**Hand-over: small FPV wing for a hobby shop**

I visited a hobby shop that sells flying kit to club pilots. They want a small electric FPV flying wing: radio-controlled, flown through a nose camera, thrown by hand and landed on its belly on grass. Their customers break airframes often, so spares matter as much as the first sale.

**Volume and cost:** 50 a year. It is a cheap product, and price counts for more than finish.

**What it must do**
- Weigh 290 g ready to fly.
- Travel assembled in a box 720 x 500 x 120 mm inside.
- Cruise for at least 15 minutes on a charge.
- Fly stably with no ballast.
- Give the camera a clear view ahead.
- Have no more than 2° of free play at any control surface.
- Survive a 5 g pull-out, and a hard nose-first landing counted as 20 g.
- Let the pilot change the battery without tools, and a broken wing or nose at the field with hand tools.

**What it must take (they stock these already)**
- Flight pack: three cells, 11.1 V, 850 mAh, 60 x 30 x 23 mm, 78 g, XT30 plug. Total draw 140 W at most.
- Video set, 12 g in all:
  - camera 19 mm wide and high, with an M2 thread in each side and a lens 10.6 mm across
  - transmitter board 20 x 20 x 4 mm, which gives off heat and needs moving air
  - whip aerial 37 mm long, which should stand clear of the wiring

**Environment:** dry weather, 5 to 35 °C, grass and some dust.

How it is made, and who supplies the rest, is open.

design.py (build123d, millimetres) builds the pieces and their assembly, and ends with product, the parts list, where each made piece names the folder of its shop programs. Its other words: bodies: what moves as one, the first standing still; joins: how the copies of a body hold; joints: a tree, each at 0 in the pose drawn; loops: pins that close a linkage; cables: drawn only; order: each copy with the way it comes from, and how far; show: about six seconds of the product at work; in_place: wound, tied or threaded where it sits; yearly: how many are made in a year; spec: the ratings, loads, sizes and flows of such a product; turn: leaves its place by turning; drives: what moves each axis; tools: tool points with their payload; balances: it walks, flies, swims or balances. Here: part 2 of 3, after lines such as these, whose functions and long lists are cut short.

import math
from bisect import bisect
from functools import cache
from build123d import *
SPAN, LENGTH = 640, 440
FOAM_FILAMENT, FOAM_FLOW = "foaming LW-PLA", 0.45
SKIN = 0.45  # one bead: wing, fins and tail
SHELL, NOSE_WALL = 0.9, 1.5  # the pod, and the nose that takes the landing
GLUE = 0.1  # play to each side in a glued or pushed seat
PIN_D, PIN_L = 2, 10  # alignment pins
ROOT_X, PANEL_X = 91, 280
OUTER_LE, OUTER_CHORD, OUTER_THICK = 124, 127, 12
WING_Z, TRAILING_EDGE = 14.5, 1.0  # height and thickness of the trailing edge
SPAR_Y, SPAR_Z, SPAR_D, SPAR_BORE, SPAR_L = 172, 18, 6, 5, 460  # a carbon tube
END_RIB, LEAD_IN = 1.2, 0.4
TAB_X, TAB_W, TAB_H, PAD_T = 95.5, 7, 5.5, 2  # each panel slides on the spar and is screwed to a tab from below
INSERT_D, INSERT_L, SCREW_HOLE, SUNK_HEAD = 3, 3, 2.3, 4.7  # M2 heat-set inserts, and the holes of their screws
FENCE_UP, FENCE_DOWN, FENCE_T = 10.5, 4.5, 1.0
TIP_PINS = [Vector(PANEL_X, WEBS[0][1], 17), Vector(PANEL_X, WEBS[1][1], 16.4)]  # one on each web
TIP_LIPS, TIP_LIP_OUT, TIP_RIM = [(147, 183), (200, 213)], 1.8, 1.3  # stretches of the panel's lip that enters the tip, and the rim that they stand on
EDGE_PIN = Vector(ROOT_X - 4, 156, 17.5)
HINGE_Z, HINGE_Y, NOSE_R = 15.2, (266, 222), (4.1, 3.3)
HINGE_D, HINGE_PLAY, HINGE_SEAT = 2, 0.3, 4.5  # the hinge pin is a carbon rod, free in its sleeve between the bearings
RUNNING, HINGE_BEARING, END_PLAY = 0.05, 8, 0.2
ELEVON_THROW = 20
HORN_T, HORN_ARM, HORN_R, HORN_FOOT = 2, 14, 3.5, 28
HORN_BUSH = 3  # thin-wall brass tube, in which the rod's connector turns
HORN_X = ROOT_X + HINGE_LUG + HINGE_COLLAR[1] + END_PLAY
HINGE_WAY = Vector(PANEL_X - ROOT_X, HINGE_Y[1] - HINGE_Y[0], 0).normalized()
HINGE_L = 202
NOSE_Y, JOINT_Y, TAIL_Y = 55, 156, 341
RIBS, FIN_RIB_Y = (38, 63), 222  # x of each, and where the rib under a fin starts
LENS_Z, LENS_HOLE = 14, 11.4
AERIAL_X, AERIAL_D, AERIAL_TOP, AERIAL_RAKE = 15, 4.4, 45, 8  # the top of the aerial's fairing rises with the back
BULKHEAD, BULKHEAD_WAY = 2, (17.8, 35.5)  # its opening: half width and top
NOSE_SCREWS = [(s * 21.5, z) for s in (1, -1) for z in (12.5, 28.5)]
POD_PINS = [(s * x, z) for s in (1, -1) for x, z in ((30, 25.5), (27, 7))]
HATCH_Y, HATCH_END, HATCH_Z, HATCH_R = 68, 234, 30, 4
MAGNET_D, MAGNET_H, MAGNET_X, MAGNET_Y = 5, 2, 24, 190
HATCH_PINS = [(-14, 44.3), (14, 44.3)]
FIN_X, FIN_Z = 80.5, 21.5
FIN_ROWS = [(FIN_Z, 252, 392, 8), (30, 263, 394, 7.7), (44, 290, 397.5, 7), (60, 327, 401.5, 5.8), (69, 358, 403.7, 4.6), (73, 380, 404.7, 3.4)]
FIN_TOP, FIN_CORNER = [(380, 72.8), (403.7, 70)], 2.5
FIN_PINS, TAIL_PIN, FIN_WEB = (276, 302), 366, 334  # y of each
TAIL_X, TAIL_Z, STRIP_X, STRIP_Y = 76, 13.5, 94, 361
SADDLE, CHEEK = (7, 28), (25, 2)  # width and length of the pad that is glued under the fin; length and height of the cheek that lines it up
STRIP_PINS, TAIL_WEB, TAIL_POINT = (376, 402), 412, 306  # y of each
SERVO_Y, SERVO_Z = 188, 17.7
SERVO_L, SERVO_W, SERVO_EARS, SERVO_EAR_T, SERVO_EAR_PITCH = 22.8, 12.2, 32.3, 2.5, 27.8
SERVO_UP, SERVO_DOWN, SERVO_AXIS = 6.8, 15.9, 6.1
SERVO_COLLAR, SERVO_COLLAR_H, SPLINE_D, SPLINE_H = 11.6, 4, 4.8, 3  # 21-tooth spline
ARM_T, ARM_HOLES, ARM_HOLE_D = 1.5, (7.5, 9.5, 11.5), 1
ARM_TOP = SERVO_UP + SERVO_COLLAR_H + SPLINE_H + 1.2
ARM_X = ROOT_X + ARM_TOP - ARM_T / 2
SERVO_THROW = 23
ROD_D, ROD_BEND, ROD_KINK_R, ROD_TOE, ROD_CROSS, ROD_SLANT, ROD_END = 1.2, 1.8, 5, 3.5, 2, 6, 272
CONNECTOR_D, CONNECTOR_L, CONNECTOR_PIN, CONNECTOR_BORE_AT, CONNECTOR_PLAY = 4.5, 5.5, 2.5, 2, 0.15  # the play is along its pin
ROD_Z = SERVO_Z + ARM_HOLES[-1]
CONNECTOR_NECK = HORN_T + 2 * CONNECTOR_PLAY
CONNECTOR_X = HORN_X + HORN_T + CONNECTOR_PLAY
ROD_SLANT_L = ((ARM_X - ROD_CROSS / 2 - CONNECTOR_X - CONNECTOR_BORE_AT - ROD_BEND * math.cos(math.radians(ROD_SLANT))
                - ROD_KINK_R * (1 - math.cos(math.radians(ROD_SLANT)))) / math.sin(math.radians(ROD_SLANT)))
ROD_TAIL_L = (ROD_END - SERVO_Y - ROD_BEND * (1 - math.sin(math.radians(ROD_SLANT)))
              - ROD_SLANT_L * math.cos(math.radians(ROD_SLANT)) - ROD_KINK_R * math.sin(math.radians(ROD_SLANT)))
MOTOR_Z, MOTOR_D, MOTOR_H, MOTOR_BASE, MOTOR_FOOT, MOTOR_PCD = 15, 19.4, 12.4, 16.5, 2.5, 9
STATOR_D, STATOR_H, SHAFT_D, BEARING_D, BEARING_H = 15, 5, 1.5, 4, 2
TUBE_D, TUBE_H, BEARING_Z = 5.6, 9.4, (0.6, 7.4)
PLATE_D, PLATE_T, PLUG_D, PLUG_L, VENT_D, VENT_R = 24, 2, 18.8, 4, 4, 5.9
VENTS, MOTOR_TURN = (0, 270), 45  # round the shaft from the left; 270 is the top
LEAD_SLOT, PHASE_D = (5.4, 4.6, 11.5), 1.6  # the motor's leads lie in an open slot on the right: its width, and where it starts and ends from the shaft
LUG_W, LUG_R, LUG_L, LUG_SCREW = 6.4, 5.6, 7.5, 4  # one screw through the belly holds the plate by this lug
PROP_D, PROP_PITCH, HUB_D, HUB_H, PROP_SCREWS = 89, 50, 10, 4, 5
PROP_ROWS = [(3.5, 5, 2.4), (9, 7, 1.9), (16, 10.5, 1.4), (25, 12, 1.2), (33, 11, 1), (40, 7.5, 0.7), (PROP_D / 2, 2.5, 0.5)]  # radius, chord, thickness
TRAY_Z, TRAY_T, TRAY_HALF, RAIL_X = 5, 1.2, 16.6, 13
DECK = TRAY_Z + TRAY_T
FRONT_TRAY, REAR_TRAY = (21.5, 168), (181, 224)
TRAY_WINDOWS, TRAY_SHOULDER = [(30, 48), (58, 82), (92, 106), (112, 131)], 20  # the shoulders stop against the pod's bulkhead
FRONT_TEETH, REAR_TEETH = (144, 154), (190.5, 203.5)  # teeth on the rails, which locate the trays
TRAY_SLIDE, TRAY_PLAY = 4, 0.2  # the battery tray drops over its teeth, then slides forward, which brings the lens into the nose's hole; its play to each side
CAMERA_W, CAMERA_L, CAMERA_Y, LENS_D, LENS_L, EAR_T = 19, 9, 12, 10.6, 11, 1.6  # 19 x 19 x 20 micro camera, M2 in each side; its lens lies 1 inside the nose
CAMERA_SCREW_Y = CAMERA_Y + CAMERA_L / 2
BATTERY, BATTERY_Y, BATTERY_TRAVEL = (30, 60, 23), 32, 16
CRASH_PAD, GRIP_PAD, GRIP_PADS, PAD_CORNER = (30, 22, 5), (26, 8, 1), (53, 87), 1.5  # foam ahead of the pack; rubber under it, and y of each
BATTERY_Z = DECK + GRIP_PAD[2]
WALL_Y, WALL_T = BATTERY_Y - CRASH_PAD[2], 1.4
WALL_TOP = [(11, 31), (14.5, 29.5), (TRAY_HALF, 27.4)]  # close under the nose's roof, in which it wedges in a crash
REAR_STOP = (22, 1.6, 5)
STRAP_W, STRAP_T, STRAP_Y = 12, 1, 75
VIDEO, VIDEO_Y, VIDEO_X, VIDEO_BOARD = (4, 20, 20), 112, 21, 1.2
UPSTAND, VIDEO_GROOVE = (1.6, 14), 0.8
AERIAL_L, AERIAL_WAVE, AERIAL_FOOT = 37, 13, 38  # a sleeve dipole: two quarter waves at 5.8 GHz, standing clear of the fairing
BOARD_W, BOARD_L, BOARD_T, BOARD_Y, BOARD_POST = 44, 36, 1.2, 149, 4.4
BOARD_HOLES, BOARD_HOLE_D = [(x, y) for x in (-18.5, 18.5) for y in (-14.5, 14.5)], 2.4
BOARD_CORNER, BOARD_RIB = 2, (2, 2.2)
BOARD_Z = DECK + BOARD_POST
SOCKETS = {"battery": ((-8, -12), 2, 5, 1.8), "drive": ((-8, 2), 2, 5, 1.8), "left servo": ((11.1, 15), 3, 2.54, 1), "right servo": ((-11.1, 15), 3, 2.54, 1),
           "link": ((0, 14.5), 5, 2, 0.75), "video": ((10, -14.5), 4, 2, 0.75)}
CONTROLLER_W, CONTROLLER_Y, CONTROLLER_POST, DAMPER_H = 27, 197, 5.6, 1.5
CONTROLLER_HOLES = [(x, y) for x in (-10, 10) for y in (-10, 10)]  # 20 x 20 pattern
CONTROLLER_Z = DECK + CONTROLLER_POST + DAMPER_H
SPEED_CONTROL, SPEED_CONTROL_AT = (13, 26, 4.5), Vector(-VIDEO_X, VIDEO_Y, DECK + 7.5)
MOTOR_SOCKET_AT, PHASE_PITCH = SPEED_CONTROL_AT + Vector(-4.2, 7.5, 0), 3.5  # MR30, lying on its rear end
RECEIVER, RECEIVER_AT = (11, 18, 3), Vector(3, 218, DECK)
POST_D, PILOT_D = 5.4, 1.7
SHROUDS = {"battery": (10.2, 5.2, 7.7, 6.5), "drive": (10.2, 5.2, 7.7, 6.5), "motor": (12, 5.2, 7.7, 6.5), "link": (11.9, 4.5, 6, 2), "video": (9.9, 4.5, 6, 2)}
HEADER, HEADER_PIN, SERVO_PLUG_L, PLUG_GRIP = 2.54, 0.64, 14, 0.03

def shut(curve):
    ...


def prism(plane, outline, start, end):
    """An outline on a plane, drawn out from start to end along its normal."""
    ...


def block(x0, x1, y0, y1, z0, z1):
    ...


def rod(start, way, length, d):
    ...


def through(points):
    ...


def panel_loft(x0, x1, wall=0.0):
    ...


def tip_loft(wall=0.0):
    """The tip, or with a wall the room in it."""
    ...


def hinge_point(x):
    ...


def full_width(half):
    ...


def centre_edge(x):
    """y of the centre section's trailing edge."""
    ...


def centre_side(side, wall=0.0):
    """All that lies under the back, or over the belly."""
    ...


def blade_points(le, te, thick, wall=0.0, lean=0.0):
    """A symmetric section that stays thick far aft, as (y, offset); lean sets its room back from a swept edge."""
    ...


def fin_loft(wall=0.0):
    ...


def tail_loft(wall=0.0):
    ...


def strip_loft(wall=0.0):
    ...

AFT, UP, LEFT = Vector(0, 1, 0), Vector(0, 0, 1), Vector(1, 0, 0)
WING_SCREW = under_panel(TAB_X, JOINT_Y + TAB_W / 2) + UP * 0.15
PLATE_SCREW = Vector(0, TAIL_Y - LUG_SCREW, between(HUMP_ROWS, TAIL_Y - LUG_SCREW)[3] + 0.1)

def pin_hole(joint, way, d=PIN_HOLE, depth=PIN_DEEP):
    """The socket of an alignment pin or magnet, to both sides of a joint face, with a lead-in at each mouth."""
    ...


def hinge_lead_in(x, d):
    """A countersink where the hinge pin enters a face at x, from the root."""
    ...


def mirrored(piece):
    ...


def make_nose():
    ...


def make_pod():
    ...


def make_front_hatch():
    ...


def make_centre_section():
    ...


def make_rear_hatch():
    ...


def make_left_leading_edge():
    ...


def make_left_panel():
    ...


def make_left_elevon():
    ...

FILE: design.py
@cache
def make_left_tip():
    hinge, te = hinge_point(PANEL_X), OUTER_LE + OUTER_CHORD
    bays = [block(PANEL_X - 1, PANEL_X + END_RIB + 0.1, y0 - 2 * GLUE, y1 + 2 * GLUE, 0, 40) for y0, y1 in TIP_LIPS]
    with BuildPart() as room:
        add(tip_loft(SKIN))
        add([*(rod(pin - LEFT, LEFT, 7.5, 5.4) for pin in TIP_PINS), rod(hinge - HINGE_WAY, HINGE_WAY, HINGE_SEAT + 2, 4.6)], mode=Mode.SUBTRACT)
        add(block(PANEL_X, SPAN / 2, 185, 185 + SKIN, 0, 40), mode=Mode.SUBTRACT)
    with BuildPart() as tip:
        add(tip_loft())
        with BuildSketch(Plane.YZ.offset(PANEL_X)):  # the fence
            Polygon((hinge.Y - 4, HINGE_Z + NOSE_R[1] - 0.3), (hinge.Y - 4, HINGE_Z - NOSE_R[1] + 0.3), (te + 0.5, WING_Z - FENCE_DOWN),
                    (te + 1.5, WING_Z + 3), (te - 0.5, WING_Z + FENCE_UP), align=None)
        extrude(amount=FENCE_T)
        add(room.part, mode=Mode.SUBTRACT)
        add([bay & panel_loft(PANEL_X - 2, PANEL_X + 3, SKIN + 0.04) for bay in bays], mode=Mode.SUBTRACT)  # the root rib is open for the panel's lips
        add([*(pin_hole(pin, LEFT) for pin in TIP_PINS), rod(hinge - HINGE_WAY, HINGE_WAY, HINGE_SEAT + 1, HINGE_D + GLUE), hinge_lead_in(PANEL_X, HINGE_D + GLUE)], mode=Mode.SUBTRACT)
    return tip.part


def make_right_leading_edge():
    return mirrored(make_left_leading_edge())


def make_right_panel():
    return mirrored(make_left_panel())


def make_right_elevon():
    return mirrored(make_left_elevon())


def make_right_tip():
    return mirrored(make_left_tip())


# ---------------------------------------------------------------- printed tail

@cache
def make_fin():
    """About its own middle plane: one piece serves both sides."""
    with BuildPart() as room:
        add(fin_loft(SKIN))
        add(block(-6, 6, FIN_WEB, FIN_WEB + SKIN, 0, 80), mode=Mode.SUBTRACT)
        add([block(-6, 6, y - 2.2, y + 2.2, 0, FIN_Z + 6.2) for y in (*FIN_PINS, TAIL_PIN)], mode=Mode.SUBTRACT)
    with BuildPart() as fin:
        add(fin_loft())
        add(room.part, mode=Mode.SUBTRACT)
        (y0, z0), (y1, z1) = FIN_TOP
        with BuildSketch(Plane.YZ) as above:  # the top edge, and its round rear corner
            start, foot = (y0 - 5, z0 + 5 * (z0 - z1) / (y1 - y0)), (y1 - 0.6, z1 - 6)
            Polygon(start, (y1, z1), foot, (y1 + 5, foot[1]), (y1 + 5, 80), (start[0], 80), align=None)
            fillet(above.vertices().sort_by_distance((y1, z1))[0], FIN_CORNER)
        extrude(amount=6, both=True, mode=Mode.SUBTRACT)
        with BuildSketch(Plane.XY.offset(FIN_Z)):  # vents in the base
            with Locations((0, sum(FIN_PINS) / 2), (0, (FIN_WEB + TAIL_PIN) / 2)):
                SlotOverall(12, 2.5, rotation=90)
        extrude(amount=0.7, mode=Mode.SUBTRACT)
        add([pin_hole((0, y, FIN_Z), UP) for y in (*FIN_PINS, TAIL_PIN)], mode=Mode.SUBTRACT)
    return fin.part


@cache
def make_left_tailplane():
    lap = [(x, centre_edge(x) + 0.3) for x in (TAIL_X + 2, 60)]
    with BuildPart() as room:
        add(tail_loft(SKIN))
        add(block(30, TAIL_X, 290, 322, 0, 30), mode=Mode.SUBTRACT)  # the point is solid
        add([block(TAIL_X - 6.3, TAIL_X, y - 2.2, y + 2.2, 0, 30) for y in STRIP_PINS], mode=Mode.SUBTRACT)
    with BuildPart() as tailplane:
        add(tail_loft())
        split(bisect_by=Plane.XZ.offset(-TAIL_POINT), keep=Keep.BOTTOM)
        add(room.part, mode=Mode.SUBTRACT)
        # the point laps under the wing's trailing edge
        add(centre_side(-1) & prism(Plane.XY, [*lap, (60, 295), (TAIL_X + 2, 295)], 0, 30), mode=Mode.SUBTRACT)
        with BuildSketch(Plane.YZ.offset(TAIL_X)):  # windows in the root rib
            with Locations((sum(STRIP_PINS) / 2, TAIL_Z), (STRIP_PINS[0] - 25, TAIL_Z), (STRIP_PINS[1] + 10, TAIL_Z)):
                SlotOverall(12, 3)
        extrude(amount=-1.1, mode=Mode.SUBTRACT)
        add([pin_hole((TAIL_X, y, TAIL_Z), LEFT) for y in STRIP_PINS], mode=Mode.SUBTRACT)
    return tailplane.part


@cache
def make_left_tail_strip():
    with BuildPart() as room:
        add(strip_loft(SKIN))
        add([block(0, 100, 290, STRIP_Y + SKIN, 0, 30), block(0, 100, TAIL_WEB, TAIL_WEB + SKIN, 0, 30)], mode=Mode.SUBTRACT)
        add([block(TAIL_X, FIN_X + 2.5, STRIP_Y, TAIL_PIN + 2.5, TAIL_Z + 1, 30), *(rod((TAIL_X, y, TAIL_Z), LEFT, 6.5, 5) for y in STRIP_PINS)], mode=Mode.SUBTRACT)
    with BuildPart() as strip:
        add(strip_loft())
        split(bisect_by=Plane.XZ.offset(-STRIP_Y), keep=Keep.BOTTOM)
        with BuildSketch(Plane.XY.offset(TAIL_Z)):  # the pad under the fin
            Polygon((TAIL_X, STRIP_Y), (TAIL_X + SADDLE[0], STRIP_Y), (TAIL_X + SADDLE[0], TAIL_PIN + 3), (FIN_X + 0.8, STRIP_Y + SADDLE[1]), (TAIL_X, STRIP_Y + SADDLE[1]), align=None)
        extrude(amount=FIN_Z - TAIL_Z)
        with BuildSketch(Plane.XY.offset(FIN_Z)):  # the cheek along the fin's inner flank
            _, le, te, thick = FIN_ROWS[0]
            with Locations((TAIL_X, STRIP_Y)):
                Rectangle(FIN_X - TAIL_X, CHEEK[0], align=Align.MIN)
            add(Face(shut(through([(FIN_X + x, y) for y, x in blade_points(le, te, thick, -1.5 * GLUE)]))), mode=Mode.SUBTRACT)
        extrude(amount=CHEEK[1], dir=UP)
        add(room.part, mode=Mode.SUBTRACT)
        add([*(pin_hole((TAIL_X, y, TAIL_Z), LEFT) for y in STRIP_PINS), pin_hole((FIN_X, TAIL_PIN, FIN_Z), UP)], mode=Mode.SUBTRACT)
    return strip.part


def make_right_tailplane():
    return mirrored(make_left_tailplane())


def make_right_tail_strip():
    return mirrored(make_left_tail_strip())


# ---------------------------------------------------------------- printed fittings

def make_motor_plate():
    """The motor sits on z = 0; the plug reaches into the hump, with its lug at +y, toward the belly."""
    with BuildPart() as plate:
        Cylinder(PLATE_D / 2, PLATE_T, align=(Align.CENTER, Align.CENTER, Align.MAX))
        with BuildSketch(Plane.XY.offset(-PLATE_T)):
            Circle(PLUG_D / 2)
            Circle(PLUG_D / 2 - 1.4, mode=Mode.SUBTRACT)
        extrude(amount=-PLUG_L)
        chamfer([plate.edges().group_by(Axis.Z)[end].sort_by(SortBy.RADIUS)[-1] for end in (0, -1)], 0.4)
        with BuildSketch(Plane.XY.offset(-PLATE_T)):
            Circle(PLUG_D / 2)
            with Locations((0, LUG_R)):
                Rectangle(LUG_W, PLUG_D, align=(Align.CENTER, Align.MIN), mode=Mode.INTERSECT)
        extrude(amount=-LUG_L)
        add(rod((0, LUG_R - 1, -PLATE_T - LUG_SCREW), AFT, PLUG_D, INSERT_D), mode=Mode.SUBTRACT)
        Hole(2)  # clears the shaft's end
        with PolarLocations(MOTOR_PCD / 2, 4, MOTOR_TURN):
            Hole(SCREW_HOLE / 2)
        with Locations(*[Vector(VENT_R, 0).rotate(Axis.Z, turn) for turn in VENTS]):  # the bay's cooling air leaves through the motor
            Hole(VENT_D / 2)
        with BuildSketch():  # open to the rim: the motor goes on and off with its plug
            with Locations((-LEAD_SLOT[1], 0)):
                SlotOverall(PLATE_D, LEAD_SLOT[0], align=(Align.MAX, Align.CENTER))
        extrude(amount=-PLATE_T - PLUG_L, mode=Mode.SUBTRACT)
    return plate.part


def make_battery_tray():
    """On the pod's datum. It carries camera, battery, video transmitter, speed controller and power board, and bridges the joint to the centre section."""
    front, rear = FRONT_TRAY
    ear_x, wall_front, shoulder_y = CAMERA_W / 2, WALL_Y - WALL_T, NOSE_Y + BULKHEAD
    half, widening = BOARD_W / 2 - 0.5, VIDEO_Y - VIDEO[1] / 2 - 2
    with BuildPart() as tray:
        with BuildSketch(Plane.XY.offset(TRAY_Z)):
            Polygon(*full_width([(ear_x + EAR_T, front), (ear_x + EAR_T, wall_front), (TRAY_HALF, wall_front), (TRAY_HALF, shoulder_y), (TRAY_SHOULDER, shoulder_y),
                                 (TRAY_SHOULDER, shoulder_y + 4), (TRAY_HALF, shoulder_y + 9), (TRAY_HALF, widening - 5), (half, widening), (half, rear)]), align=None)
            with Locations((TRAY_HALF, STRAP_Y), (-TRAY_HALF, STRAP_Y)):  # notches for the strap
                Rectangle(2 * TRAY_HALF - BATTERY[0], STRAP_W + 1, mode=Mode.SUBTRACT)
            for y0, y1 in TRAY_WINDOWS:
                with Locations((0, (y0 + y1) / 2)):
                    RectangleRounded(20, y1 - y0, 4, mode=Mode.SUBTRACT)
            with Locations((0, BOARD_Y)):  # the rails' teeth stand against the sides of this window
                RectangleRounded(2 * (RAIL_X + TRAY_PLAY) + SHELL, 22, 1.5, mode=Mode.SUBTRACT)
        extrude(amount=TRAY_T)
        with BuildSketch(Plane.XZ.offset(-WALL_Y)):  # the wall between camera and battery
            Polygon(*full_width([*WALL_TOP, (TRAY_HALF, TRAY_Z)]), align=None)
        extrude(amount=WALL_T, dir=-AFT)
        for x in (TRAY_HALF - TRAY_T, -TRAY_HALF):  # the cheeks that brace it and guide the battery
            with BuildSketch(Plane.YZ.offset(x)):
                Polygon((WALL_Y, DECK), (shoulder_y + 10, DECK), (NOSE_Y, DECK + 4), (WALL_Y, LENS_Z + 4), align=None)
            extrude(amount=TRAY_T, dir=LEFT)
        with Locations((0, BATTERY_Y + BATTERY[1] + BATTERY_TRAVEL, DECK)):
            Box(*REAR_STOP, align=(Align.CENTER, Align.MIN, Align.MIN))
        for x in (ear_x, -ear_x - EAR_T):  # the camera's ears
            with BuildSketch(Plane.YZ.offset(x)):
                Polygon((CAMERA_SCREW_Y + 3, TRAY_Z), (wall_front, TRAY_Z), (wall_front, LENS_Z + 4), (CAMERA_SCREW_Y - 1.5, LENS_Z + 4),
                        (CAMERA_SCREW_Y - 3.5, LENS_Z + 2), (CAMERA_SCREW_Y - 3.5, LENS_Z - 2), align=None)
                with Locations((CAMERA_SCREW_Y, LENS_Z)):
                    Circle(SCREW_HOLE / 2, mode=Mode.SUBTRACT)
            extrude(amount=EAR_T)
        with Locations((-VIDEO_X, VIDEO_Y, DECK)):  # the speed controller's upstand
            Box(UPSTAND[0], VIDEO[1], UPSTAND[1], align=(Align.MIN, Align.CENTER, Align.MIN))
        # The video transmitter stands in two grooved posts, with air on both faces.
        with Locations((VIDEO_X + VIDEO_BOARD / 2, VIDEO_Y, TRAY_Z)), GridLocations(0, VIDEO[1] + 2 * (TRAY_T + GLUE) - VIDEO_GROOVE - TRAY_T, 1, 2):
            Box(VIDEO_BOARD + 2 * TRAY_T, VIDEO_GROOVE + TRAY_T, TRAY_T + UPSTAND[1], align=ON_BED)
        with Locations((VIDEO_X + VIDEO_BOARD / 2, VIDEO_Y, DECK)):
            Box(VIDEO_BOARD + 2 * GLUE, VIDEO[1] + 2 * GLUE, VIDEO[2], align=ON_BED, mode=Mode.SUBTRACT)
        with Locations(*[(0, BOARD_Y + y, DECK) for x, y in BOARD_HOLES if x > 0]):  # ribs that carry the posts past the rails
            Box(2 * BOARD_HOLES[-1][0], *BOARD_RIB, align=(Align.CENTER, Align.CENTER, Align.MIN))
        with BuildSketch(Plane.XY.offset(DECK)):
            with Locations(*[(x, BOARD_Y + y) for x, y in BOARD_HOLES]):
                Circle(POST_D / 2)
        extrude(amount=BOARD_POST)
        with Locations(*[(x, BOARD_Y + y, BOARD_Z) for x, y in BOARD_HOLES]):
            Hole(PILOT_D / 2, 6)
    return tray.part


def make_equipment_tray():
    """On the pod's datum. It carries the flight controller and the receiver."""
    front, rear = REAR_TRAY
    with BuildPart() as tray:
        with BuildSketch(Plane.XY.offset(TRAY_Z)):
            with Locations((0, (front + rear) / 2)):
                RectangleRounded(2 * RAIL_X + 3, rear - front, 2)
            with Locations((0, CONTROLLER_Y)):
                RectangleRounded(13, 22, 4, mode=Mode.SUBTRACT)
            with Locations((0, sum(REAR_TEETH) / 2)), GridLocations(2 * RAIL_X + 3, 0, 2, 1):  # notches for the rails' teeth
                Rectangle(3 + SHELL + 2 * GLUE, REAR_TEETH[1] - REAR_TEETH[0] + 2 * GLUE, mode=Mode.SUBTRACT)
        extrude(amount=TRAY_T)
        with BuildSketch(Plane.XY.offset(DECK)):
            with Locations(*[(x, CONTROLLER_Y + y) for x, y in CONTROLLER_HOLES]):
                Circle(POST_D / 2)
        extrude(amount=CONTROLLER_POST)
        with Locations(*[(x, CONTROLLER_Y + y, DECK + CONTROLLER_POST) for x, y in CONTROLLER_HOLES]):
            Hole(PILOT_D / 2)
    return tray.part


# ---------------------------------------------------------------- made from wire, sheet and laminate

ON_BED = (Align.CENTER, Align.CENTER, Align.MIN)
HANGING = (Align.CENTER, Align.CENTER, Align.MAX)


def make_pushrod():
    """Flat, about the middle of the Z-bend's cross leg; the long leg runs to +y and slants to -x."""
    with BuildPart() as pushrod:
        with BuildLine() as path:
            toe_x = ROD_CROSS / 2 + ROD_BEND
            leg = Line((toe_x, -ROD_BEND - ROD_TOE), (toe_x, -ROD_BEND))
            for radius, angle, length in ((ROD_BEND, 90, ROD_CROSS), (ROD_BEND, ROD_SLANT - 90, ROD_SLANT_L), (ROD_KINK_R, -ROD_SLANT, ROD_TAIL_L)):
                bend = JernArc(leg @ 1, leg % 1, radius, angle)
                leg = PolarLine(bend @ 1, length, direction=bend % 1)
        with BuildSketch(Plane(path.wire() @ 0, z_dir=AFT)):
            Circle(ROD_D / 2)
        sweep(path=path.wire())
    return pushrod.part


def pad(size):
    with BuildPart() as cut:
        with BuildSketch():
            RectangleRounded(size[0], size[1], PAD_CORNER)
        extrude(amount=size[2])
    return cut.part


def make_crash_pad():
    return pad(CRASH_PAD)


def make_grip_pad():
    return pad(GRIP_PAD)


def pin_row(name):
    """Places of a connector's pins about its middle."""
    _, count, pitch, _ = SOCKETS[name]
    return [((k - (count - 1) / 2) * pitch, 0) for k in range(count)]


def make_power_board():
    with BuildPart() as board:
        with BuildSketch():
            RectangleRounded(BOARD_W, BOARD_L, BOARD_CORNER)
            with Locations(*BOARD_HOLES):
                Circle(BOARD_HOLE_D / 2, mode=Mode.SUBTRACT)
            for name, (middle, _, _, hole) in SOCKETS.items():
                with Locations(middle), Locations(*pin_row(name)):
                    Circle(hole / 2, mode=Mode.SUBTRACT)
        extrude(amount=BOARD_T)
    return board.part


# ---------------------------------------------------------------- bought

def round_stock(d, length, bore=0.0):
    """About its middle, along z, with both ends chamfered."""
    with BuildPart() as stock:
        Cylinder(d / 2, length)
        chamfer(stock.edges().filter_by(GeomType.CIRCLE), 0.3)
        if bore:
            Hole(bore / 2)
    return stock.part


def make_spar():
    return round_stock(SPAR_D, SPAR_L, SPAR_BORE)


def make_hinge_pin():
    return round_stock(HINGE_D, HINGE_L)


def make_alignment_pin():
    return round_stock(PIN_D, PIN_L)


def make_magnet():
    with BuildPart() as magnet:
        Cylinder(MAGNET_D / 2, MAGNET_H, align=ON_BED)
        chamfer(magnet.edges().filter_by(GeomType.CIRCLE), 0.2)
    return magnet.part


def cap_screw(length):
    """ISO 4762, M2."""
    with BuildPart() as screw:
        Cylinder(1.9, 2, align=ON_BED)
        Cylinder(1, length, align=HANGING)
        chamfer([screw.edges().group_by(Axis.Z)[end][0] for end in (0, -1)], 0.2)
        with BuildSketch(Plane.XY.offset(2)):
            RegularPolygon(0.75, 6, major_radius=False)
        extrude(amount=-1.1, mode=Mode.SUBTRACT)
    return screw.part


def make_short_screw():
    return cap_screw(4)


def make_nose_screw():
    return cap_screw(5)


def make_propeller_screw():
    return cap_screw(6)


def sunk_screw(length):
    """ISO 10642, M2."""
    with BuildPart() as screw:
        with BuildSketch(Plane.XZ):
            Polygon((0, -length), (0.8, -length), (1, 0.2 - length), (1, -1.24), (2.24, 0), (0, 0), align=None)
        revolve(axis=Axis.Z)
        with BuildSketch():
            RegularPolygon(0.65, 6, major_radius=False)
        extrude(amount=-0.9, mode=Mode.SUBTRACT)
    return screw.part


def make_wing_screw():
    return sunk_screw(5)


def make_plate_screw():
    return sunk_screw(6)


def tapping_screw(length):
    """Pan-head screw for plastics, 2.2."""
    with BuildPart() as screw:
        with BuildSketch(Plane.XZ):
            Polygon((0, -length), (0.2, -length), (1.1, 1.8 - length), (1.1, 0), (2.1, 0), (2.1, 1.1), (1.4, 1.8), (0, 1.8), align=None)
        revolve(axis=Axis.Z)
        with BuildSketch(Plane.XY.offset(1.8)):
            Rectangle(2.2, 0.5)
            Rectangle(0.5, 2.2)
        extrude(amount=-1, mode=Mode.SUBTRACT)
    return screw.part


def make_board_screw():
    return tapping_screw(6.5)


def make_controller_screw():
    return tapping_screw(9.5)


def make_insert():
    with BuildPart() as insert:
        Cylinder(INSERT_D / 2, INSERT_L, align=HANGING)
        Hole(1)
    return insert.part


def make_set_screw():
    """ISO 4026, M2.5 x 3."""
    with BuildPart() as screw:
        Cylinder(1.25, 3, align=HANGING)
        chamfer(screw.edges().group_by(Axis.Z)[0], 0.3)
        with BuildSketch():
            RegularPolygon(0.65, 6, major_radius=False)
        extrude(amount=-1.2, mode=Mode.SUBTRACT)
    return screw.part


def make_connector_nut():
    """ISO 4032, M2."""
    with BuildPart() as nut:
        with BuildSketch():
            RegularPolygon(2, 6, major_radius=False)
            Circle(1, mode=Mode.SUBTRACT)
        extrude(amount=1.6)
    return nut.part


def make_rod_connector():
    """The barrel stands on z = 0; its pin turns in the horn, and the nut seats on the pin's shoulder."""
    with BuildPart() as connector:
        Cylinder(CONNECTOR_D / 2, CONNECTOR_L, align=ON_BED)
        Cylinder(CONNECTOR_PIN / 2, CONNECTOR_NECK, align=HANGING)
        Cylinder(1, CONNECTOR_NECK + 2.2, align=HANGING)
        with Locations((0, 0, CONNECTOR_L)):
            Hole(1.25, CONNECTOR_L - CONNECTOR_BORE_AT)
        with Locations((0, 0, CONNECTOR_BORE_AT + 0.05)):
            Cylinder(ROD_D / 2 + 0.05, CONNECTOR_D + 1, rotation=(90, 0, 0), mode=Mode.SUBTRACT)
    return connector.part


def make_horn_bush():
    with BuildPart() as bush:
        Cylinder(HORN_BUSH / 2, HORN_T)
        Hole((CONNECTOR_PIN + RUNNING) / 2)
    return bush.part


def make_servo_case():
    """The ears' underside lies on z = 0 and the output on the z axis; the lead leaves at +x."""
    middle = SERVO_AXIS - SERVO_L / 2
    with BuildPart() as case:
        with Locations((middle, 0, -SERVO_DOWN)):
            Box(SERVO_L, SERVO_W, SERVO_UP + SERVO_DOWN, align=ON_BED)
        fillet(case.edges().filter_by(Axis.Z), 0.6)
        with BuildSketch():
            with Locations((middle, 0)):
                RectangleRounded(SERVO_EARS, SERVO_W, 1)
                with GridLocations(SERVO_EAR_PITCH, 0, 2, 1):
                    Circle(1, mode=Mode.SUBTRACT)
        extrude(amount=SERVO_EAR_T)
        with BuildSketch(Plane.XY.offset(SERVO_UP)):  # the covers of the last two gears
            Circle(SERVO_COLLAR / 2)
            with Locations((-SERVO_COLLAR / 2 - 0.8, 0)):
                Circle(2.8)
        extrude(amount=SERVO_COLLAR_H)
        with Locations((0, 0, SERVO_UP + SERVO_COLLAR_H)):
            Hole(SPLINE_D / 2 + 0.05, 4)
    return case.part


def make_servo_output():
    top = SERVO_UP + SERVO_COLLAR_H + SPLINE_H
    with BuildPart() as output:
        with Locations((0, 0, top)):
            Cylinder(SPLINE_D / 2, SPLINE_H + 3.9, align=HANGING)
            with PolarLocations(SPLINE_D / 2, 21):
                Box(0.5, 0.3, SPLINE_H - 0.4, align=HANGING, mode=Mode.SUBTRACT)
            Hole(1, SPLINE_H + 1)
    return output.part


def make_servo_arm():
    """With its screw; the arm points to +y, and its outer hole is drilled out for the pushrod."""
    low = SERVO_UP + SERVO_COLLAR_H + 0.5
    with BuildPart() as arm:
        with Locations((0, 0, low)):
            Cylinder(SPLINE_D / 2 + 1.2, ARM_TOP - low, align=ON_BED)
            Cylinder(SPLINE_D / 2, SPLINE_H - 0.5, align=ON_BED, mode=Mode.SUBTRACT)
        with BuildSketch(Plane.XY.offset(ARM_TOP)):
            Polygon((2.7, 2), (1.9, ARM_HOLES[-1]), (-1.9, ARM_HOLES[-1]), (-2.7, 2), align=None)
            with Locations((0, ARM_HOLES[-1])):
                Circle(1.9)
                Circle((ROD_D + RUNNING) / 2, mode=Mode.SUBTRACT)
            with Locations(*[(0, y) for y in ARM_HOLES[:-1]]):
                Circle(ARM_HOLE_D / 2, mode=Mode.SUBTRACT)
        extrude(amount=-ARM_T)
        with BuildSketch(Plane.XY.offset(ARM_TOP)):
            Circle(1.8)
            Rectangle(2.4, 0.5, mode=Mode.SUBTRACT)
            Rectangle(0.5, 2.4, mode=Mode.SUBTRACT)
        extrude(amount=1)
    return arm.part


def make_motor_base():
    """Its mounting face lies on z = 0, the shaft points to +z."""
    with BuildPart() as base:
        with BuildSketch():
            Circle(MOTOR_BASE / 2)
            with PolarLocations(MOTOR_BASE / 2, 4, 45):
                Circle(2.7, mode=Mode.SUBTRACT)
            with PolarLocations(MOTOR_PCD / 2, 4):
                Circle(1, mode=Mode.SUBTRACT)
        extrude(amount=MOTOR_FOOT)
        Cylinder(TUBE_D / 2, TUBE_H, align=ON_BED)  # the tube that carries stator and bearings
        Hole(1.5)
        for z0, z1 in ((0, BEARING_Z[0] + BEARING_H), (BEARING_Z[1], TUBE_H)):
            with Locations((0, 0, z0)):
                Cylinder(BEARING_D / 2, z1 - z0, align=ON_BED, mode=Mode.SUBTRACT)
    return base.part


def make_motor_bearing():
    with BuildPart() as bearing:
        Cylinder(BEARING_D / 2, BEARING_H, align=ON_BED)
        Hole(SHAFT_D / 2 + 0.02)
        for z in (0, BEARING_H):  # shields
            with BuildSketch(Plane.XY.offset(z)):
                Circle(BEARING_D / 2 - 0.35)
                Circle(SHAFT_D / 2 + 0.35, mode=Mode.SUBTRACT)
            extrude(amount=0.15, both=True, mode=Mode.SUBTRACT)
    return bearing.part


def make_motor_stator():
    with BuildPart() as stator:
        with Locations((0, 0, (MOTOR_FOOT + MOTOR_H - 2.6) / 2)):
            Cylinder(STATOR_D / 2, STATOR_H)
            Cylinder(STATOR_D / 2 - 1, MOTOR_H - MOTOR_FOOT - 3.4)  # the coils
            Hole(TUBE_D / 2, MOTOR_H)
            with PolarLocations(0.42 * STATOR_D, 12):
                Box(0.3 * STATOR_D, 0.6, MOTOR_H, mode=Mode.SUBTRACT)
    return stator.part


def make_motor_bell():
    with BuildPart() as bell:
        with BuildSketch(Plane.XZ):  # shaft with its clip, propeller seat, spokes and magnet ring
            Polygon((0, 0.1), (1.3, 0.1), (1.3, BEARING_Z[0] - 0.05), (SHAFT_D / 2, BEARING_Z[0] - 0.05), (SHAFT_D / 2, TUBE_H + 0.05), (1.1, TUBE_H + 0.05),
                    (1.1, MOTOR_H - 2.5), (STATOR_D / 2 + 0.25, MOTOR_H - 2.5), (STATOR_D / 2 + 0.25, MOTOR_FOOT + 0.5), (MOTOR_D / 2, MOTOR_FOOT + 0.5),
                    (MOTOR_D / 2, MOTOR_H - 1.6), (MOTOR_D / 2 - 0.6, MOTOR_H - 1), (3.75, MOTOR_H - 1), (3.75, MOTOR_H), (SHAFT_D / 2, MOTOR_H),
                    (SHAFT_D / 2, MOTOR_H + 4), (0, MOTOR_H + 4), align=None)
        revolve(axis=Axis.Z)
        with BuildSketch(Plane.XY.offset(MOTOR_H)):
            with PolarLocations(5.7, 6, 30):
                RectangleRounded(2.6, 3.1, 0.6)
            with GridLocations(PROP_SCREWS, 0, 2, 1):
                Circle(1)
        extrude(amount=-2.6, mode=Mode.SUBTRACT)
    return bell.part


def propeller_blade():
    """Sections along +x, set to the pitch, but toward the hub no steeper than its height allows."""
    sections = []
    for r, chord, thick in PROP_ROWS:
        angle = min(math.atan(PROP_PITCH / (2 * math.pi * r)), math.asin(min((HUB_H - 0.8) / chord, 0.6)))
        sections.append(Wire([Edge.make_ellipse(chord / 2, thick / 2, Plane((r, 0, HUB_H / 2), x_dir=(0, math.cos(angle), -math.sin(angle)), z_dir=LEFT))]))
    return Solid.make_loft(sections)


def make_propeller():
    with BuildPart() as propeller:
        Cylinder(HUB_D / 2, HUB_H, align=ON_BED)
        with PolarLocations(0, 2):
            add(propeller_blade())
        with Locations((0, 0, HUB_H)):
            Hole(SHAFT_D / 2 + 0.02)
            with GridLocations(0, PROP_SCREWS, 1, 2):
                Hole(1.05)
    return propeller.part


def make_camera():
    """About the axis of its side screws; it looks to -y."""
    with BuildPart() as camera:
        Box(CAMERA_W, CAMERA_L, CAMERA_W)
        chamfer(camera.edges().filter_by(Axis.Y), 2)
        with BuildSketch(Plane.XZ.offset(CAMERA_L / 2)):
            Circle(LENS_D / 2)
        extrude(amount=LENS_L)
        with BuildSketch(Plane.XZ.offset(CAMERA_L / 2 + LENS_L)):  # the front glass lies in its hood
            Circle(LENS_D / 2 - 1.2)
        extrude(amount=-0.6, mode=Mode.SUBTRACT)
        with Locations(Plane.YZ.offset(CAMERA_W / 2), Plane.ZY.offset(CAMERA_W / 2)):
            Hole(1, 3.2)
    return camera.part


def make_battery():
    with BuildPart() as battery:
        Box(*BATTERY, align=ON_BED)
        fillet(battery.edges(), 2)
    return battery.part


def make_battery_strap():
    """Drawn tight round battery and tray."""
    width, height = BATTERY[0], BATTERY_Z + BATTERY[2] - TRAY_Z
    with BuildPart() as strap:
        with BuildSketch(Plane.XZ):
            with Locations((0, height / 2)):
                RectangleRounded(width + 2 * STRAP_T, height + 2 * STRAP_T, 1.5)
                Rectangle(width, height, mode=Mode.SUBTRACT)
            with Locations((0, height + 1.4 * STRAP_T)):  # the end, hooked down on the loop
                Rectangle(width - 6, STRAP_T)
        extrude(amount=STRAP_W / 2, both=True)
    return strap.part


def module(size, parts, holes=()):
    """A bought board that lies on z = 0, with its larger parts: (x, y, width, length, height over the board)."""
    with BuildPart() as unit:
        with BuildSketch():
            RectangleRounded(size[0], size[1], 1.5)
            with Locations(*holes):
                if holes:
                    Circle(1.2, mode=Mode.SUBTRACT)
        extrude(amount=size[2])
        for x, y, width, length, height in parts:
            with Locations((x, y, size[2])):
                Box(width, length, height, align=ON_BED)
    return unit.part


def make_flight_controller():
    """Processor, gyro, barometer, USB socket, and the sockets of link, speed controller and receiver."""
    return module((CONTROLLER_W, CONTROLLER_W, 1.6), [(0, 0, 7, 7, 1), (6, 2, 3, 3, 0.9), (-6, -4, 2, 2.5, 0.9), (11, -2.5, 4.6, 8.9, 3.2),
                                                      (0, -11.3, 8, 4.2, 2.9), (-11.3, 0, 4.2, 5, 2.9), (0, 11.3, 6, 4.2, 2.9)], CONTROLLER_HOLES)


def make_speed_controller():
    """Six transistors, and the capacitor across its supply."""
    width, length, height = SPEED_CONTROL
    return module((width, length, 1.6), [(x, y, 3.3, 3.3, 1) for x in (-4, 0, 4) for y in (0.5, 4.7)] + [(0, -4.3, 9, 4.5, height - 1.6)])

def make_receiver():
    """Radio chip, processor and ceramic aerial."""
    width, length, height = RECEIVER
    return module((width, length, 1), [(0, 3, 5, 5, 0.9), (0, -2.5, 4, 4, 0.9), (0, -7, 8, 2.5, height - 1)])


def make_video_transmitter():
    """Screening can and aerial socket."""
    height, length, width = VIDEO
    return module((width, length, VIDEO_BOARD), [(0, 2, 16, 12, height - VIDEO_BOARD), (-7.5, -7.5, 2.6, 2.6, 2)])


def make_video_aerial():
    """Stem and sleeve on z = 0, and the whip above them."""
    with BuildPart() as aerial:
        Cylinder(AERIAL_D / 2 - GLUE, AERIAL_L - AERIAL_WAVE, align=ON_BED)
        chamfer(aerial.edges().filter_by(GeomType.CIRCLE), 0.6)
        Cylinder(0.9, AERIAL_L, align=ON_BED)
        fillet(aerial.edges().group_by(Axis.Z)[-1], 0.6)
    return aerial.part


def make_damper():
    with BuildPart() as damper:
        Cylinder(2.3, DAMPER_H, align=ON_BED)
        Hole(1.1)
    return damper.part


def keyed(width, depth):
    """A connector's outline, with two corners cut off as its key."""
    with BuildSketch() as outline:
        Rectangle(width, depth)
        chamfer(outline.vertices().group_by(Axis.X)[0], 0.25 * depth)
    return outline.sketch


def socket(name):
    """Stands on its board at z = 0; on the power board its pins go through."""
    width, depth, height, _ = SHROUDS[name]
    with BuildPart() as body:
        extrude(keyed(width, depth), amount=height)
        extrude(Plane.XY.offset(height) * keyed(width - 1.2, depth - 1.2), amount=1.5 - height, mode=Mode.SUBTRACT)
        if name in SOCKETS:
            with Locations(*pin_row(name)):
                Cylinder(SOCKETS[name][3] / 2 - 0.1, 3, align=HANGING)
    return body.part


def plug(name):
    """As it sits in its socket, on the same datum."""
    width, depth, height, grip = SHROUDS[name]
    with BuildPart() as body:
        extrude(Plane.XY.offset(height) * keyed(width, depth), amount=grip)
        extrude(Plane.XY.offset(height) * keyed(width - 1.2 + PLUG_GRIP, depth - 1.2 + PLUG_GRIP), amount=1.6 - height)
    return body.part


def make_power_socket():
    return socket("battery")


def make_power_plug():
    return plug("battery")


def make_motor_socket():
    return socket("motor")


def make_motor_plug():
    return plug("motor")


def make_link_socket():
    return socket("link")


def make_link_plug():
    return plug("link")


def make_video_socket():
    return socket("video")


def make_video_plug():
    return plug("video")


def make_servo_header():
    with BuildPart() as header:
        Box(3 * HEADER, HEADER, HEADER, align=ON_BED)
        with Locations((0, 0, -3)), Locations(*pin_row("left servo")):
            Box(HEADER_PIN, HEADER_PIN, 3 + HEADER + 6, align=ON_BED)
    return header.part


def make_servo_plug():
    with BuildPart() as body:
        with BuildSketch(Plane.XY.offset(HEADER)):
            Rectangle(3 * HEADER + 0.3, HEADER + 0.1)
        extrude(amount=SERVO_PLUG_L)
        chamfer(body.edges().filter_by(Axis.Z).group_by(Axis.Y)[0], 0.6)
        with Locations((0, 0, HEADER)), Locations(*pin_row("left servo")):
            Box(HEADER_PIN - PLUG_GRIP, HEADER_PIN - PLUG_GRIP, 6.5, align=ON_BED, mode=Mode.SUBTRACT)
    return body.part


# ---------------------------------------------------------------- places

SIDES = {"left": 1, "right": -1}


def on_side(point, side):
    return Vector(side * tuple(point)[0], *tuple(point)[1:])


def facing(at, way, x_way=None):
    """The place whose z axis points that way."""
    return Plane(origin=at, x_dir=x_way, z_dir=way).location


def servo_at(side):
    return facing((side * ROOT_X, SERVO_Y, SERVO_Z), LEFT * side, -AFT)


def arm_at(side):
    return servo_at(side) * Rot(0, 0, 90 + 90 * side)


def connector_at(side):
    return facing((side * CONNECTOR_X, HORN_HOLE.Y, ROD_Z), LEFT * side, UP)


def socket_at(name):
    x, y = SOCKETS[name][0]
    return Pos(x, BOARD_Y + y, BOARD_Z + BOARD_T)


HORN_HOLE = hinge_point(HORN_X + HORN_T / 2) + UP * HORN_ARM
ARM_HOLE = Vector(ARM_X, SERVO_Y, ROD_Z)
HINGE_MIDDLE = hinge_point((ROOT_X + PANEL_X) / 2)
MOTOR_Y = TAIL_Y + PLATE_T
PLATE_AT = facing((0, MOTOR_Y, MOTOR_Z), AFT, LEFT)
MOTOR_AT = PLATE_AT * Rot(0, 0, MOTOR_TURN)
PIN_PLACES = {
    "pod": [facing((x, JOINT_Y, z), AFT) for x, z in POD_PINS],
    "hatch": [facing((x, JOINT_Y, z), AFT) for x, z in HATCH_PINS],
    "edge": [facing(on_side(EDGE_PIN, s), AFT) for s in (1, -1)],
    "tip": [facing(on_side(pin, s), LEFT) for s in (1, -1) for pin in TIP_PINS],
    "fin": [Pos(s * FIN_X, y, FIN_Z) for s in (1, -1) for y in FIN_PINS],
    "tail": [Pos(s * FIN_X, TAIL_PIN, FIN_Z) for s in (1, -1)],
    "strip": [facing((s * TAIL_X, y, TAIL_Z), LEFT) for s in (1, -1) for y in STRIP_PINS],
}

if __name__ == "__main__":
    fin, pin, hinge_pin, pushrod, magnet = make_fin(), make_alignment_pin(), make_hinge_pin(), make_pushrod(), make_magnet()
    servo_case, servo_output, servo_arm = make_servo_case(), make_servo_output(), make_servo_arm()
    connector, connector_nut, set_screw, horn_bush = make_rod_connector(), make_connector_nut(), make_set_screw(), make_horn_bush()
    short_screw, nose_screw, propeller_screw = make_short_screw(), make_nose_screw(), make_propeller_screw()
    board_screw, controller_screw, wing_screw = make_board_screw(), make_controller_screw(), make_wing_screw()
    power_socket, power_plug, grip_pad = make_power_socket(), make_power_plug(), make_grip_pad()
    insert, damper, bearing, header, servo_plug = make_insert(), make_damper(), make_motor_bearing(), make_servo_header(), make_servo_plug()
    assembly = Compound(children=[
        Location() * make_centre_section(),  # Centre section-1
        Location() * make_pod(),  # Pod-1
        Location() * make_nose(),  # Nose cone-1
        Location() * make_front_hatch(),  # Front hatch-1
        Location() * make_rear_hatch(),  # Rear hatch-1
        Location() * make_left_leading_edge(),  # Left leading edge-1
        Location() * make_right_leading_edge(),  # Right leading edge-1
        Location() * make_left_panel(),  # Left panel-1
        Location() * make_right_panel(),  # Right panel-1
        Location() * make_left_elevon(),  # Left elevon-1
        Location() * make_right_elevon(),  # Right elevon-1
        Location() * make_left_tip(),  # Left tip-1
        Location() * make_right_tip(),  # Right tip-1
        *[Pos(s * FIN_X, 0, 0) * fin for s in (1, -1)],  # Fin
        Location() * make_left_tailplane(),  # Left tailplane-1
        Location() * make_right_tailplane(),  # Right tailplane-1
        Location() * make_left_tail_strip(),  # Left tail strip-1
        Location() * make_right_tail_strip(),  # Right tail strip-1
        facing((0, SPAR_Y, SPAR_Z), LEFT) * make_spar(),  # Spar-1
        *[facing(on_side(HINGE_MIDDLE, s), on_side(HINGE_WAY, s)) * hinge_pin for s in (1, -1)],  # Hinge pin
        *[facing(on_side(WING_SCREW + UP * PAD_T, s), -UP) * insert for s in (1, -1)],  # Wing insert
        *[facing(on_side(WING_SCREW, s), -UP) * wing_screw for s in (1, -1)],  # Wing screw
        *[place * pin for places in PIN_PLACES.values() for place in places],  # Alignment pin
        *[facing((s * MAGNET_X, MAGNET_Y, HATCH_Z), way) * magnet for way in (-UP, UP) for s in (1, -1)],  # Magnet
        *[facing((x, NOSE_Y, z), AFT) * insert for x, z in NOSE_SCREWS],  # Nose insert
        *[facing((x, NOSE_Y + BULKHEAD, z), AFT) * nose_screw for x, z in NOSE_SCREWS],  # Nose screw
        *[servo_at(s) * servo_case for s in (1, -1)],  # Servo case
        *[arm_at(s) * servo_output for s in (1, -1)],  # Servo output
        *[arm_at(s) * servo_arm for s in (1, -1)],  # Servo arm
        *[facing(on_side(ARM_HOLE, s), UP * s, LEFT * s) * pushrod for s in (1, -1)],  # Pushrod
        *[facing(on_side(HORN_HOLE, s), LEFT) * horn_bush for s in (1, -1)],  # Horn bush
        *[connector_at(s) * connector for s in (1, -1)],  # Rod connector
        *[connector_at(s) * Pos(0, 0, -CONNECTOR_NECK - 1.6) * connector_nut for s in (1, -1)],  # Connector nut
        *[connector_at(s) * Pos(0, 0, CONNECTOR_L) * set_screw for s in (1, -1)],  # Set screw
        PLATE_AT * make_motor_plate(),  # Motor plate-1
        facing((0, PLATE_SCREW.Y, MOTOR_Z - PLUG_D / 2 + 0.2), -UP) * insert,  # Plate insert-1
        facing(PLATE_SCREW, -UP) * make_plate_screw(),  # Plate screw-1
        MOTOR_AT * make_motor_base(),  # Motor base-1
        MOTOR_AT * make_motor_stator(),  # Motor stator-1
        *[MOTOR_AT * Pos(0, 0, z) * bearing for z in BEARING_Z],  # Motor bearing
        PLATE_AT * Rot(0, 0, 90) * make_motor_bell(),  # Motor bell-1
        *[MOTOR_AT * place * Pos(0, 0, -PLATE_T) * Rot(180, 0, 0) * short_screw for place in PolarLocations(MOTOR_PCD / 2, 4)],  # Motor screw
        PLATE_AT * Pos(0, 0, MOTOR_H) * make_propeller(),  # Propeller-1
        *[PLATE_AT * Pos(0, s * PROP_SCREWS / 2, MOTOR_H + HUB_H) * propeller_screw for s in (1, -1)],  # Propeller screw
        Location() * make_battery_tray(),  # Battery tray-1
        Location() * make_equipment_tray(),  # Equipment tray-1
        Pos(0, CAMERA_SCREW_Y, LENS_Z) * make_camera(),  # Camera-1
        *[facing((s * (CAMERA_W / 2 + EAR_T), CAMERA_SCREW_Y, LENS_Z), LEFT * s) * short_screw for s in (1, -1)],  # Camera screw
        facing((VIDEO_X, VIDEO_Y, DECK + VIDEO[2] / 2), LEFT, -UP) * make_video_transmitter(),  # Video transmitter-1
        Pos(AERIAL_X, NOSE_Y, AERIAL_FOOT) * make_video_aerial(),  # Video aerial-1
        facing((0, WALL_Y, BATTERY_Z + CRASH_PAD[1] / 2), AFT, LEFT) * make_crash_pad(),  # Crash pad-1
        *[Pos(0, y, DECK) * grip_pad for y in GRIP_PADS],  # Grip pad
        Pos(0, BATTERY_Y + BATTERY[1] / 2, BATTERY_Z) * make_battery(),  # Battery-1
        Pos(0, STRAP_Y, TRAY_Z) * make_battery_strap(),  # Battery strap-1
        Pos(0, BOARD_Y, BOARD_Z) * make_power_board(),  # Power board-1
        *[Pos(x, BOARD_Y + y, BOARD_Z + BOARD_T) * board_screw for x, y in BOARD_HOLES],  # Board screw
        *[socket_at(name) * power_socket for name in ("battery", "drive")],  # Power socket
        *[socket_at(name) * power_plug for name in ("battery", "drive")],  # Power plug
        socket_at("link") * make_link_socket(),  # Link socket-1
        socket_at("link") * make_link_plug(),  # Link plug-1
        socket_at("video") * make_video_socket(),  # Video socket-1
        socket_at("video") * make_video_plug(),  # Video plug-1
        *[socket_at(f"{side} servo") * header for side in SIDES],  # Servo header
        *[socket_at(f"{side} servo") * servo_plug for side in SIDES],  # Servo plug
        Pos(0, CONTROLLER_Y, CONTROLLER_Z) * make_flight_controller(),  # Flight controller-1
        *[Pos(x, CONTROLLER_Y + y, CONTROLLER_Z + z) * damper for z in (-DAMPER_H, 1.6) for x, y in CONTROLLER_HOLES],  # Damper
        *[Pos(x, CONTROLLER_Y + y, CONTROLLER_Z + 1.6 + DAMPER_H) * controller_screw for x, y in CONTROLLER_HOLES],  # Controller screw
        facing(SPEED_CONTROL_AT, -LEFT, UP) * make_speed_controller(),  # Speed controller-1
        facing(MOTOR_SOCKET_AT, AFT, UP) * make_motor_socket(),  # Motor socket-1
        facing(MOTOR_SOCKET_AT, AFT, UP) * make_motor_plug(),  # Motor plug-1
        Pos(RECEIVER_AT) * Rot(0, 0, 90) * make_receiver(),  # Receiver-1
    ])


# ---------------------------------------------------------------- the product

def copies(name, count, first=1):
    return [f"{name}-{k}" for k in range(first, first + count)]


def put(names, way=None, travel=20):
    names = [names] if isinstance(names, str) else names
    return {"put": names, "from": list(way), "travel": travel} if way else {"put": names}


def printed(name, finish, material="PLA", **more):
    return {name: {"folder": name.lower().replace(" ", "_"), "material": material, "finish": finish, **more}}


def foamed(name):
    return printed(name, LIGHT, filament=FOAM_FILAMENT)


def bought(name, material, finish, grams, **more):
    return {"bought": name, "material": material, "finish": finish, "grams": grams, **more}


def tapped(start, end, d=2, pitch=0.4, male=False):
    return {"male": male, "d": d, "pitch": pitch, "from": list(start), "to": list(end)}


numbers = iter(range(1, 100))
PINS = {joint: [f"Alignment pin-{next(numbers)}" for _ in places] for joint, places in PIN_PLACES.items()}


def side_pins(joint, k):
    count = len(PINS[joint]) // 2
    return PINS[joint][(k - 1) * count:k * count]


def wing_joins(name, k):
    side = name.capitalize()
    panel, tip, edge, blade, strip = (f"{side} {piece}-1" for piece in ("panel", "tip", "leading edge", "tailplane", "tail strip"))
    centre, fin = "Centre section-1", f"Fin-{k}"
    glued = [(tip, panel), (edge, centre), (fin, centre), (strip, fin), (blade, strip), (blade, centre), (f"Magnet-{k}", centre), (f"Magnet-{k + 2}", "Rear hatch-1"),
             (f"Hinge pin-{k}", panel), (f"Horn bush-{k}", f"{side} elevon-1"), (f"Servo case-{k}", centre)]  # the servo's is hot glue, which peels off with alcohol
    for joint, pieces in (("edge", (edge, centre)), ("tip", (tip, panel)), ("fin", (fin, centre)), ("tail", (fin, strip)), ("strip", (blade, strip))):
        glued += [(pin, piece) for pin in side_pins(joint, k) for piece in pieces]
    return [[a, b, "glue"] for a, b in glued] + [[f"Magnet-{k}", f"Magnet-{k + 2}", "magnet"], [f"Servo header-{k}", "Power board-1", "solder"]]


def wing_joints(name, s):
    """Servo and elevon count positive as the trailing edge rises."""
    return [{"name": f"{name} servo", "type": "hinge", "on": "frame", "moves": f"{name} servo arm", "at": [s * ARM_X, SERVO_Y, SERVO_Z], "axis": [1, 0, 0],
             "range": [-SERVO_THROW, SERVO_THROW]},
            {"name": f"{name} elevon", "type": "hinge", "on": "frame", "moves": f"{name} elevon", "at": list(on_side(HINGE_MIDDLE, s)),
             "axis": list(on_side(HINGE_WAY, s) * s), "range": [-ELEVON_THROW, ELEVON_THROW]},
            {"name": f"{name} rod", "type": "ball", "on": f"{name} servo arm", "moves": f"{name} pushrod", "at": list(on_side(ARM_HOLE, s)), "axis": [1, 0, 0],
             "range": {"tilt": [-4, 4], "lean": [-4, 4], "turn": [-28, 28]}}]


def wing_steps(name, s, k):
    side, out, hinge_way = name.capitalize(), LEFT * s, on_side(HINGE_WAY, s)
    return [put(side_pins("edge", k), -AFT), put(f"{side} leading edge-1", -AFT, 25),
            {"group": f"{name} elevon", "steps": [put(f"{side} elevon-1"), put(f"Horn bush-{k}", out), put(f"Rod connector-{k}", out), put(f"Connector nut-{k}", -out)]},
            {"group": f"{name} wing", "steps": [put(f"{side} panel-1"), put(side_pins("tip", k), out), put(f"{side} tip-1", out),
                                                put(f"@{name} elevon", AFT, 40), put(f"Hinge pin-{k}", -hinge_way, HINGE_L + 5)]},
            put(f"@{name} wing", out, 160), put(f"Wing screw-{k}", -UP),
            # the Z-bend is hooked into the arm with a quarter turn, then the rod slides into its connector
            {"put": [f"Pushrod-{k}"], "in_place": "threaded"}, put(f"Set screw-{k}", out)]


def tail_steps(name, s, k):
    side = name.capitalize()
    return [put(side_pins("fin", k), UP), put(f"Fin-{k}", UP),
            {"group": f"{name} tail", "steps": [put(f"{side} tail strip-1"), put(side_pins("strip", k), -LEFT * s), put(f"{side} tailplane-1", -LEFT * s), put(side_pins("tail", k), UP)]},
            put(f"@{name} tail", -UP)]


def cable(d, colour, *points):
    """Points along its way, each with the direction in which it passes."""
    return {"d": d, "finish": f"{colour} rubber", "through": [["frame", list(at), list(way)] for at, way in points]}


def plug_top(name, dx=0.0):
    x, y = SOCKETS[name][0]
    height = sum(SHROUDS[name][2:]) if name in SHROUDS else HEADER + SERVO_PLUG_L if "servo" in name else 0
    return x + dx, BOARD_Y + y, BOARD_Z + BOARD_T + height


def servo_core(name, s, k, colour):
    """Ground, supply and pulse lie side by side, k = -1, 0, 1."""
    case_y, x, z = SERVO_Y - SERVO_AXIS, ROOT_X - SERVO_DOWN + 4, SERVO_Z + s * k
    return cable(0.9, colour, ((s * x, case_y, z), -AFT), ((s * (x - 3.8), case_y - 3.8, z), -LEFT * s), ((s * RIBS[1], 185, z), -LEFT * s), ((s * RIBS[0], 185, z), -LEFT * s),
                 ((s * 21 + k, 179, 22.5 + 0.5 * s * k), (-0.7 * s, -0.6, 0.8)), ((s * 12.5 + 1.5 * k, 169, 34.5), (-0.2 * s, -1, 0)), (plug_top(f"{name} servo", k * HEADER), -UP))


def camera_core(colour, z, *onward):
    """From the camera's back, round the tray's wall and through the nose joint."""
    back, side = CAMERA_Y + CAMERA_L, TRAY_HALF + 1.5
    return cable(0.8, colour, ((0, back, z), AFT), ((2.6, back + 2.6, z), LEFT), ((side - 2.6, back + 2.6, z), LEFT), ((side, back + 5.2, z), AFT),
                 ((22.5, NOSE_Y, z), AFT), ((26.5, STRAP_Y, z), AFT), *onward)


def camera_supply(colour, dx, z):
    x, y, top = plug_top("video", dx)
    return camera_core(colour, z, ((VIDEO_X + 6, VIDEO_Y + 4, z), AFT), ((VIDEO_X + 4, y - 7, z + 3), (-0.3, 1, 0.3)), ((x + 4.5, y - 0.5, z + 5), -LEFT), ((x, y, top), -UP))


def video_edge(z, end=1):
    """Pads on the video transmitter's rear (1) or front (-1) edge, above its posts."""
    return VIDEO_X + VIDEO_BOARD / 2, VIDEO_Y + end * VIDEO[1] / 2, z


def video_supply(colour, dx, z):
    x, y, top = plug_top("video", dx)
    return cable(0.8, colour, ((x, y, top), UP), ((x + 3.5, y - 2, top + 4), (1, -0.5, 0)), (video_edge(z), -AFT))


def phase_wire(k):
    """Along the right side of the bay, under the spar, through the hump and side by side through the motor plate's slot."""
    start, x = MOTOR_SOCKET_AT + Vector(0, sum(SHROUDS["motor"][2:]), k * PHASE_PITCH), -25.6 - 1.8 * k
    z, peak = MOTOR_Z + k * PHASE_D, LEAD_SLOT[2] - PHASE_D / 2 - 0.4
    return cable(PHASE_D, "black", (start, AFT), ((x, JOINT_Y, 13.2), AFT), ((x, SPAR_Y + 5, 13.2), AFT), ((x + 9, 235, 13.2 + k), (0.25, 1, 0)),
                 ((-peak + 1, TAIL_Y - 20, z), AFT), ((-peak, TAIL_Y - 2, z), AFT), ((-STATOR_D / 2 + 1, MOTOR_Y + MOTOR_FOOT + 0.9, z), (1, 1, 0)))


def battery_lead(colour, dx):
    x, y, z = plug_top("battery", dx)
    return cable(2.2, colour, ((x, BATTERY_Y + BATTERY[1], 24), AFT), ((x, y - 26, 29), (0, 1, 0.7)), ((x, y - 8, z + 9), AFT), ((x, y, z), -UP))


def drive_lead(colour, dx):
    """Forward beside the battery's way out, and down to the speed controller's front end."""
    x, y, z = plug_top("drive", dx)
    pad, lift = SPEED_CONTROL_AT + Vector(-2.6, -10.3 - 0.55 * dx, 3), 0.55 * dx
    return cable(2, colour, ((x, y, z), UP), ((x - 7.5, y - 5, 36 + lift), (-0.8, -0.8, 0)), ((pad.X, y - 26, 33 + lift), (0, -1, -0.1)),
                 ((pad.X, pad.Y + 9, 30.3 + lift), (0, -1, -0.1)), (pad + UP * 4, -UP), (pad, -UP))


LIGHT, DARK = "#93a5bf plastic", "#535d72 plastic"
SERVO = "9 g wing servo with short arm, 4.8 V 0.7 A, 0.15 N m"
MOTOR = "brushless pusher motor 1505 on two ball bearings, 3800 KV, 11.1 V 12 A"
MOTOR_COPIES = ["Motor base-1", "Motor stator-1", *copies("Motor bearing", 2), "Motor bell-1"]
BOARD_SOCKETS = [*copies("Power socket", 2), "Link socket-1", "Video socket-1"]
CONTROLLER_TOP = CONTROLLER_Z + 1.6 + 2.9
BOTH = [(name, s, k) for k, (name, s) in enumerate(SIDES.items(), 1)]

product = {
    "name": "Printed FPV flying wing",
    "yearly": 50,
    "pieces": {
        **{k: v for name in ("Nose cone", "Pod", "Front hatch", "Rear hatch") for k, v in printed(name, DARK).items()},
        **{k: v for name in ("Centre section", "Fin") for k, v in foamed(name).items()},
        **{k: v for side in ("Left", "Right") for name in ("leading edge", "panel", "elevon", "tip", "tailplane", "tail strip") for k, v in foamed(f"{side} {name}").items()},
        **printed("Motor plate", LIGHT, "ASA"), **printed("Battery tray", "black plastic", "PETG"), **printed("Equipment tray", "black plastic", "PETG"),
        "Crash pad": {"folder": "crash_pad", "material": "foam", "finish": "black foam"},
        "Grip pad": {"folder": "grip_pad", "material": "rubber EPDM", "finish": "black rubber"},
        "Pushrod": {"folder": "pushrod", "material": "stainless steel 304", "finish": "stainless steel"},
        "Power board": {"folder": "power_board", "material": "FR4", "finish": "green plastic"},
        "Spar": bought("carbon tube 6 x 5 x 460", "carbon fibre", "black plastic", 6.2),
        "Hinge pin": bought("carbon rod 2 x 202", "carbon fibre", "black plastic", 1),
        "Alignment pin": bought("carbon dowel 2 x 10", "carbon fibre", "black plastic", 0.05),
        "Magnet": {"bought": "MAGNET 5x2"},
        **{f"{name} insert": {"bought": "INSERT M2x3"} for name in ("Nose", "Wing", "Plate")},
        # Every screw and nut in a metal thread takes a drop of medium thread locker, kept off the plastic.
        "Wing screw": {"bought": "ISO10642 M2x5"},
        "Plate screw": {"bought": "ISO10642 M2x6"},
        "Nose screw": {"bought": "ISO4762 M2x5"},
        "Motor screw": {"bought": "ISO4762 M2x4"},
        "Camera screw": {"bought": "ISO4762 M2x4"},
        "Propeller screw": {"bought": "ISO4762 M2x6"},
        "Board screw": {"bought": "TAPPING 2.2x6.5"},
        "Controller screw": {"bought": "TAPPING 2.2x9.5"},
        "Set screw": {"bought": "ISO4026 M2.5x3"},
        "Connector nut": {"bought": "ISO4032 M2"},
        "Horn bush": bought("thin-wall brass tube 3 x 0.225, cut 2 long", "brass", "brass", 0.03),
        "Rod connector": bought("pushrod connector for 1.2 mm wire", "brass", "nickel", 0.6, threads=[
            tapped((0, 0, CONNECTOR_L), (0, 0, CONNECTOR_BORE_AT), 2.5, 0.45), tapped((0, 0, -CONNECTOR_NECK), (0, 0, -CONNECTOR_NECK - 2.2), male=True)]),
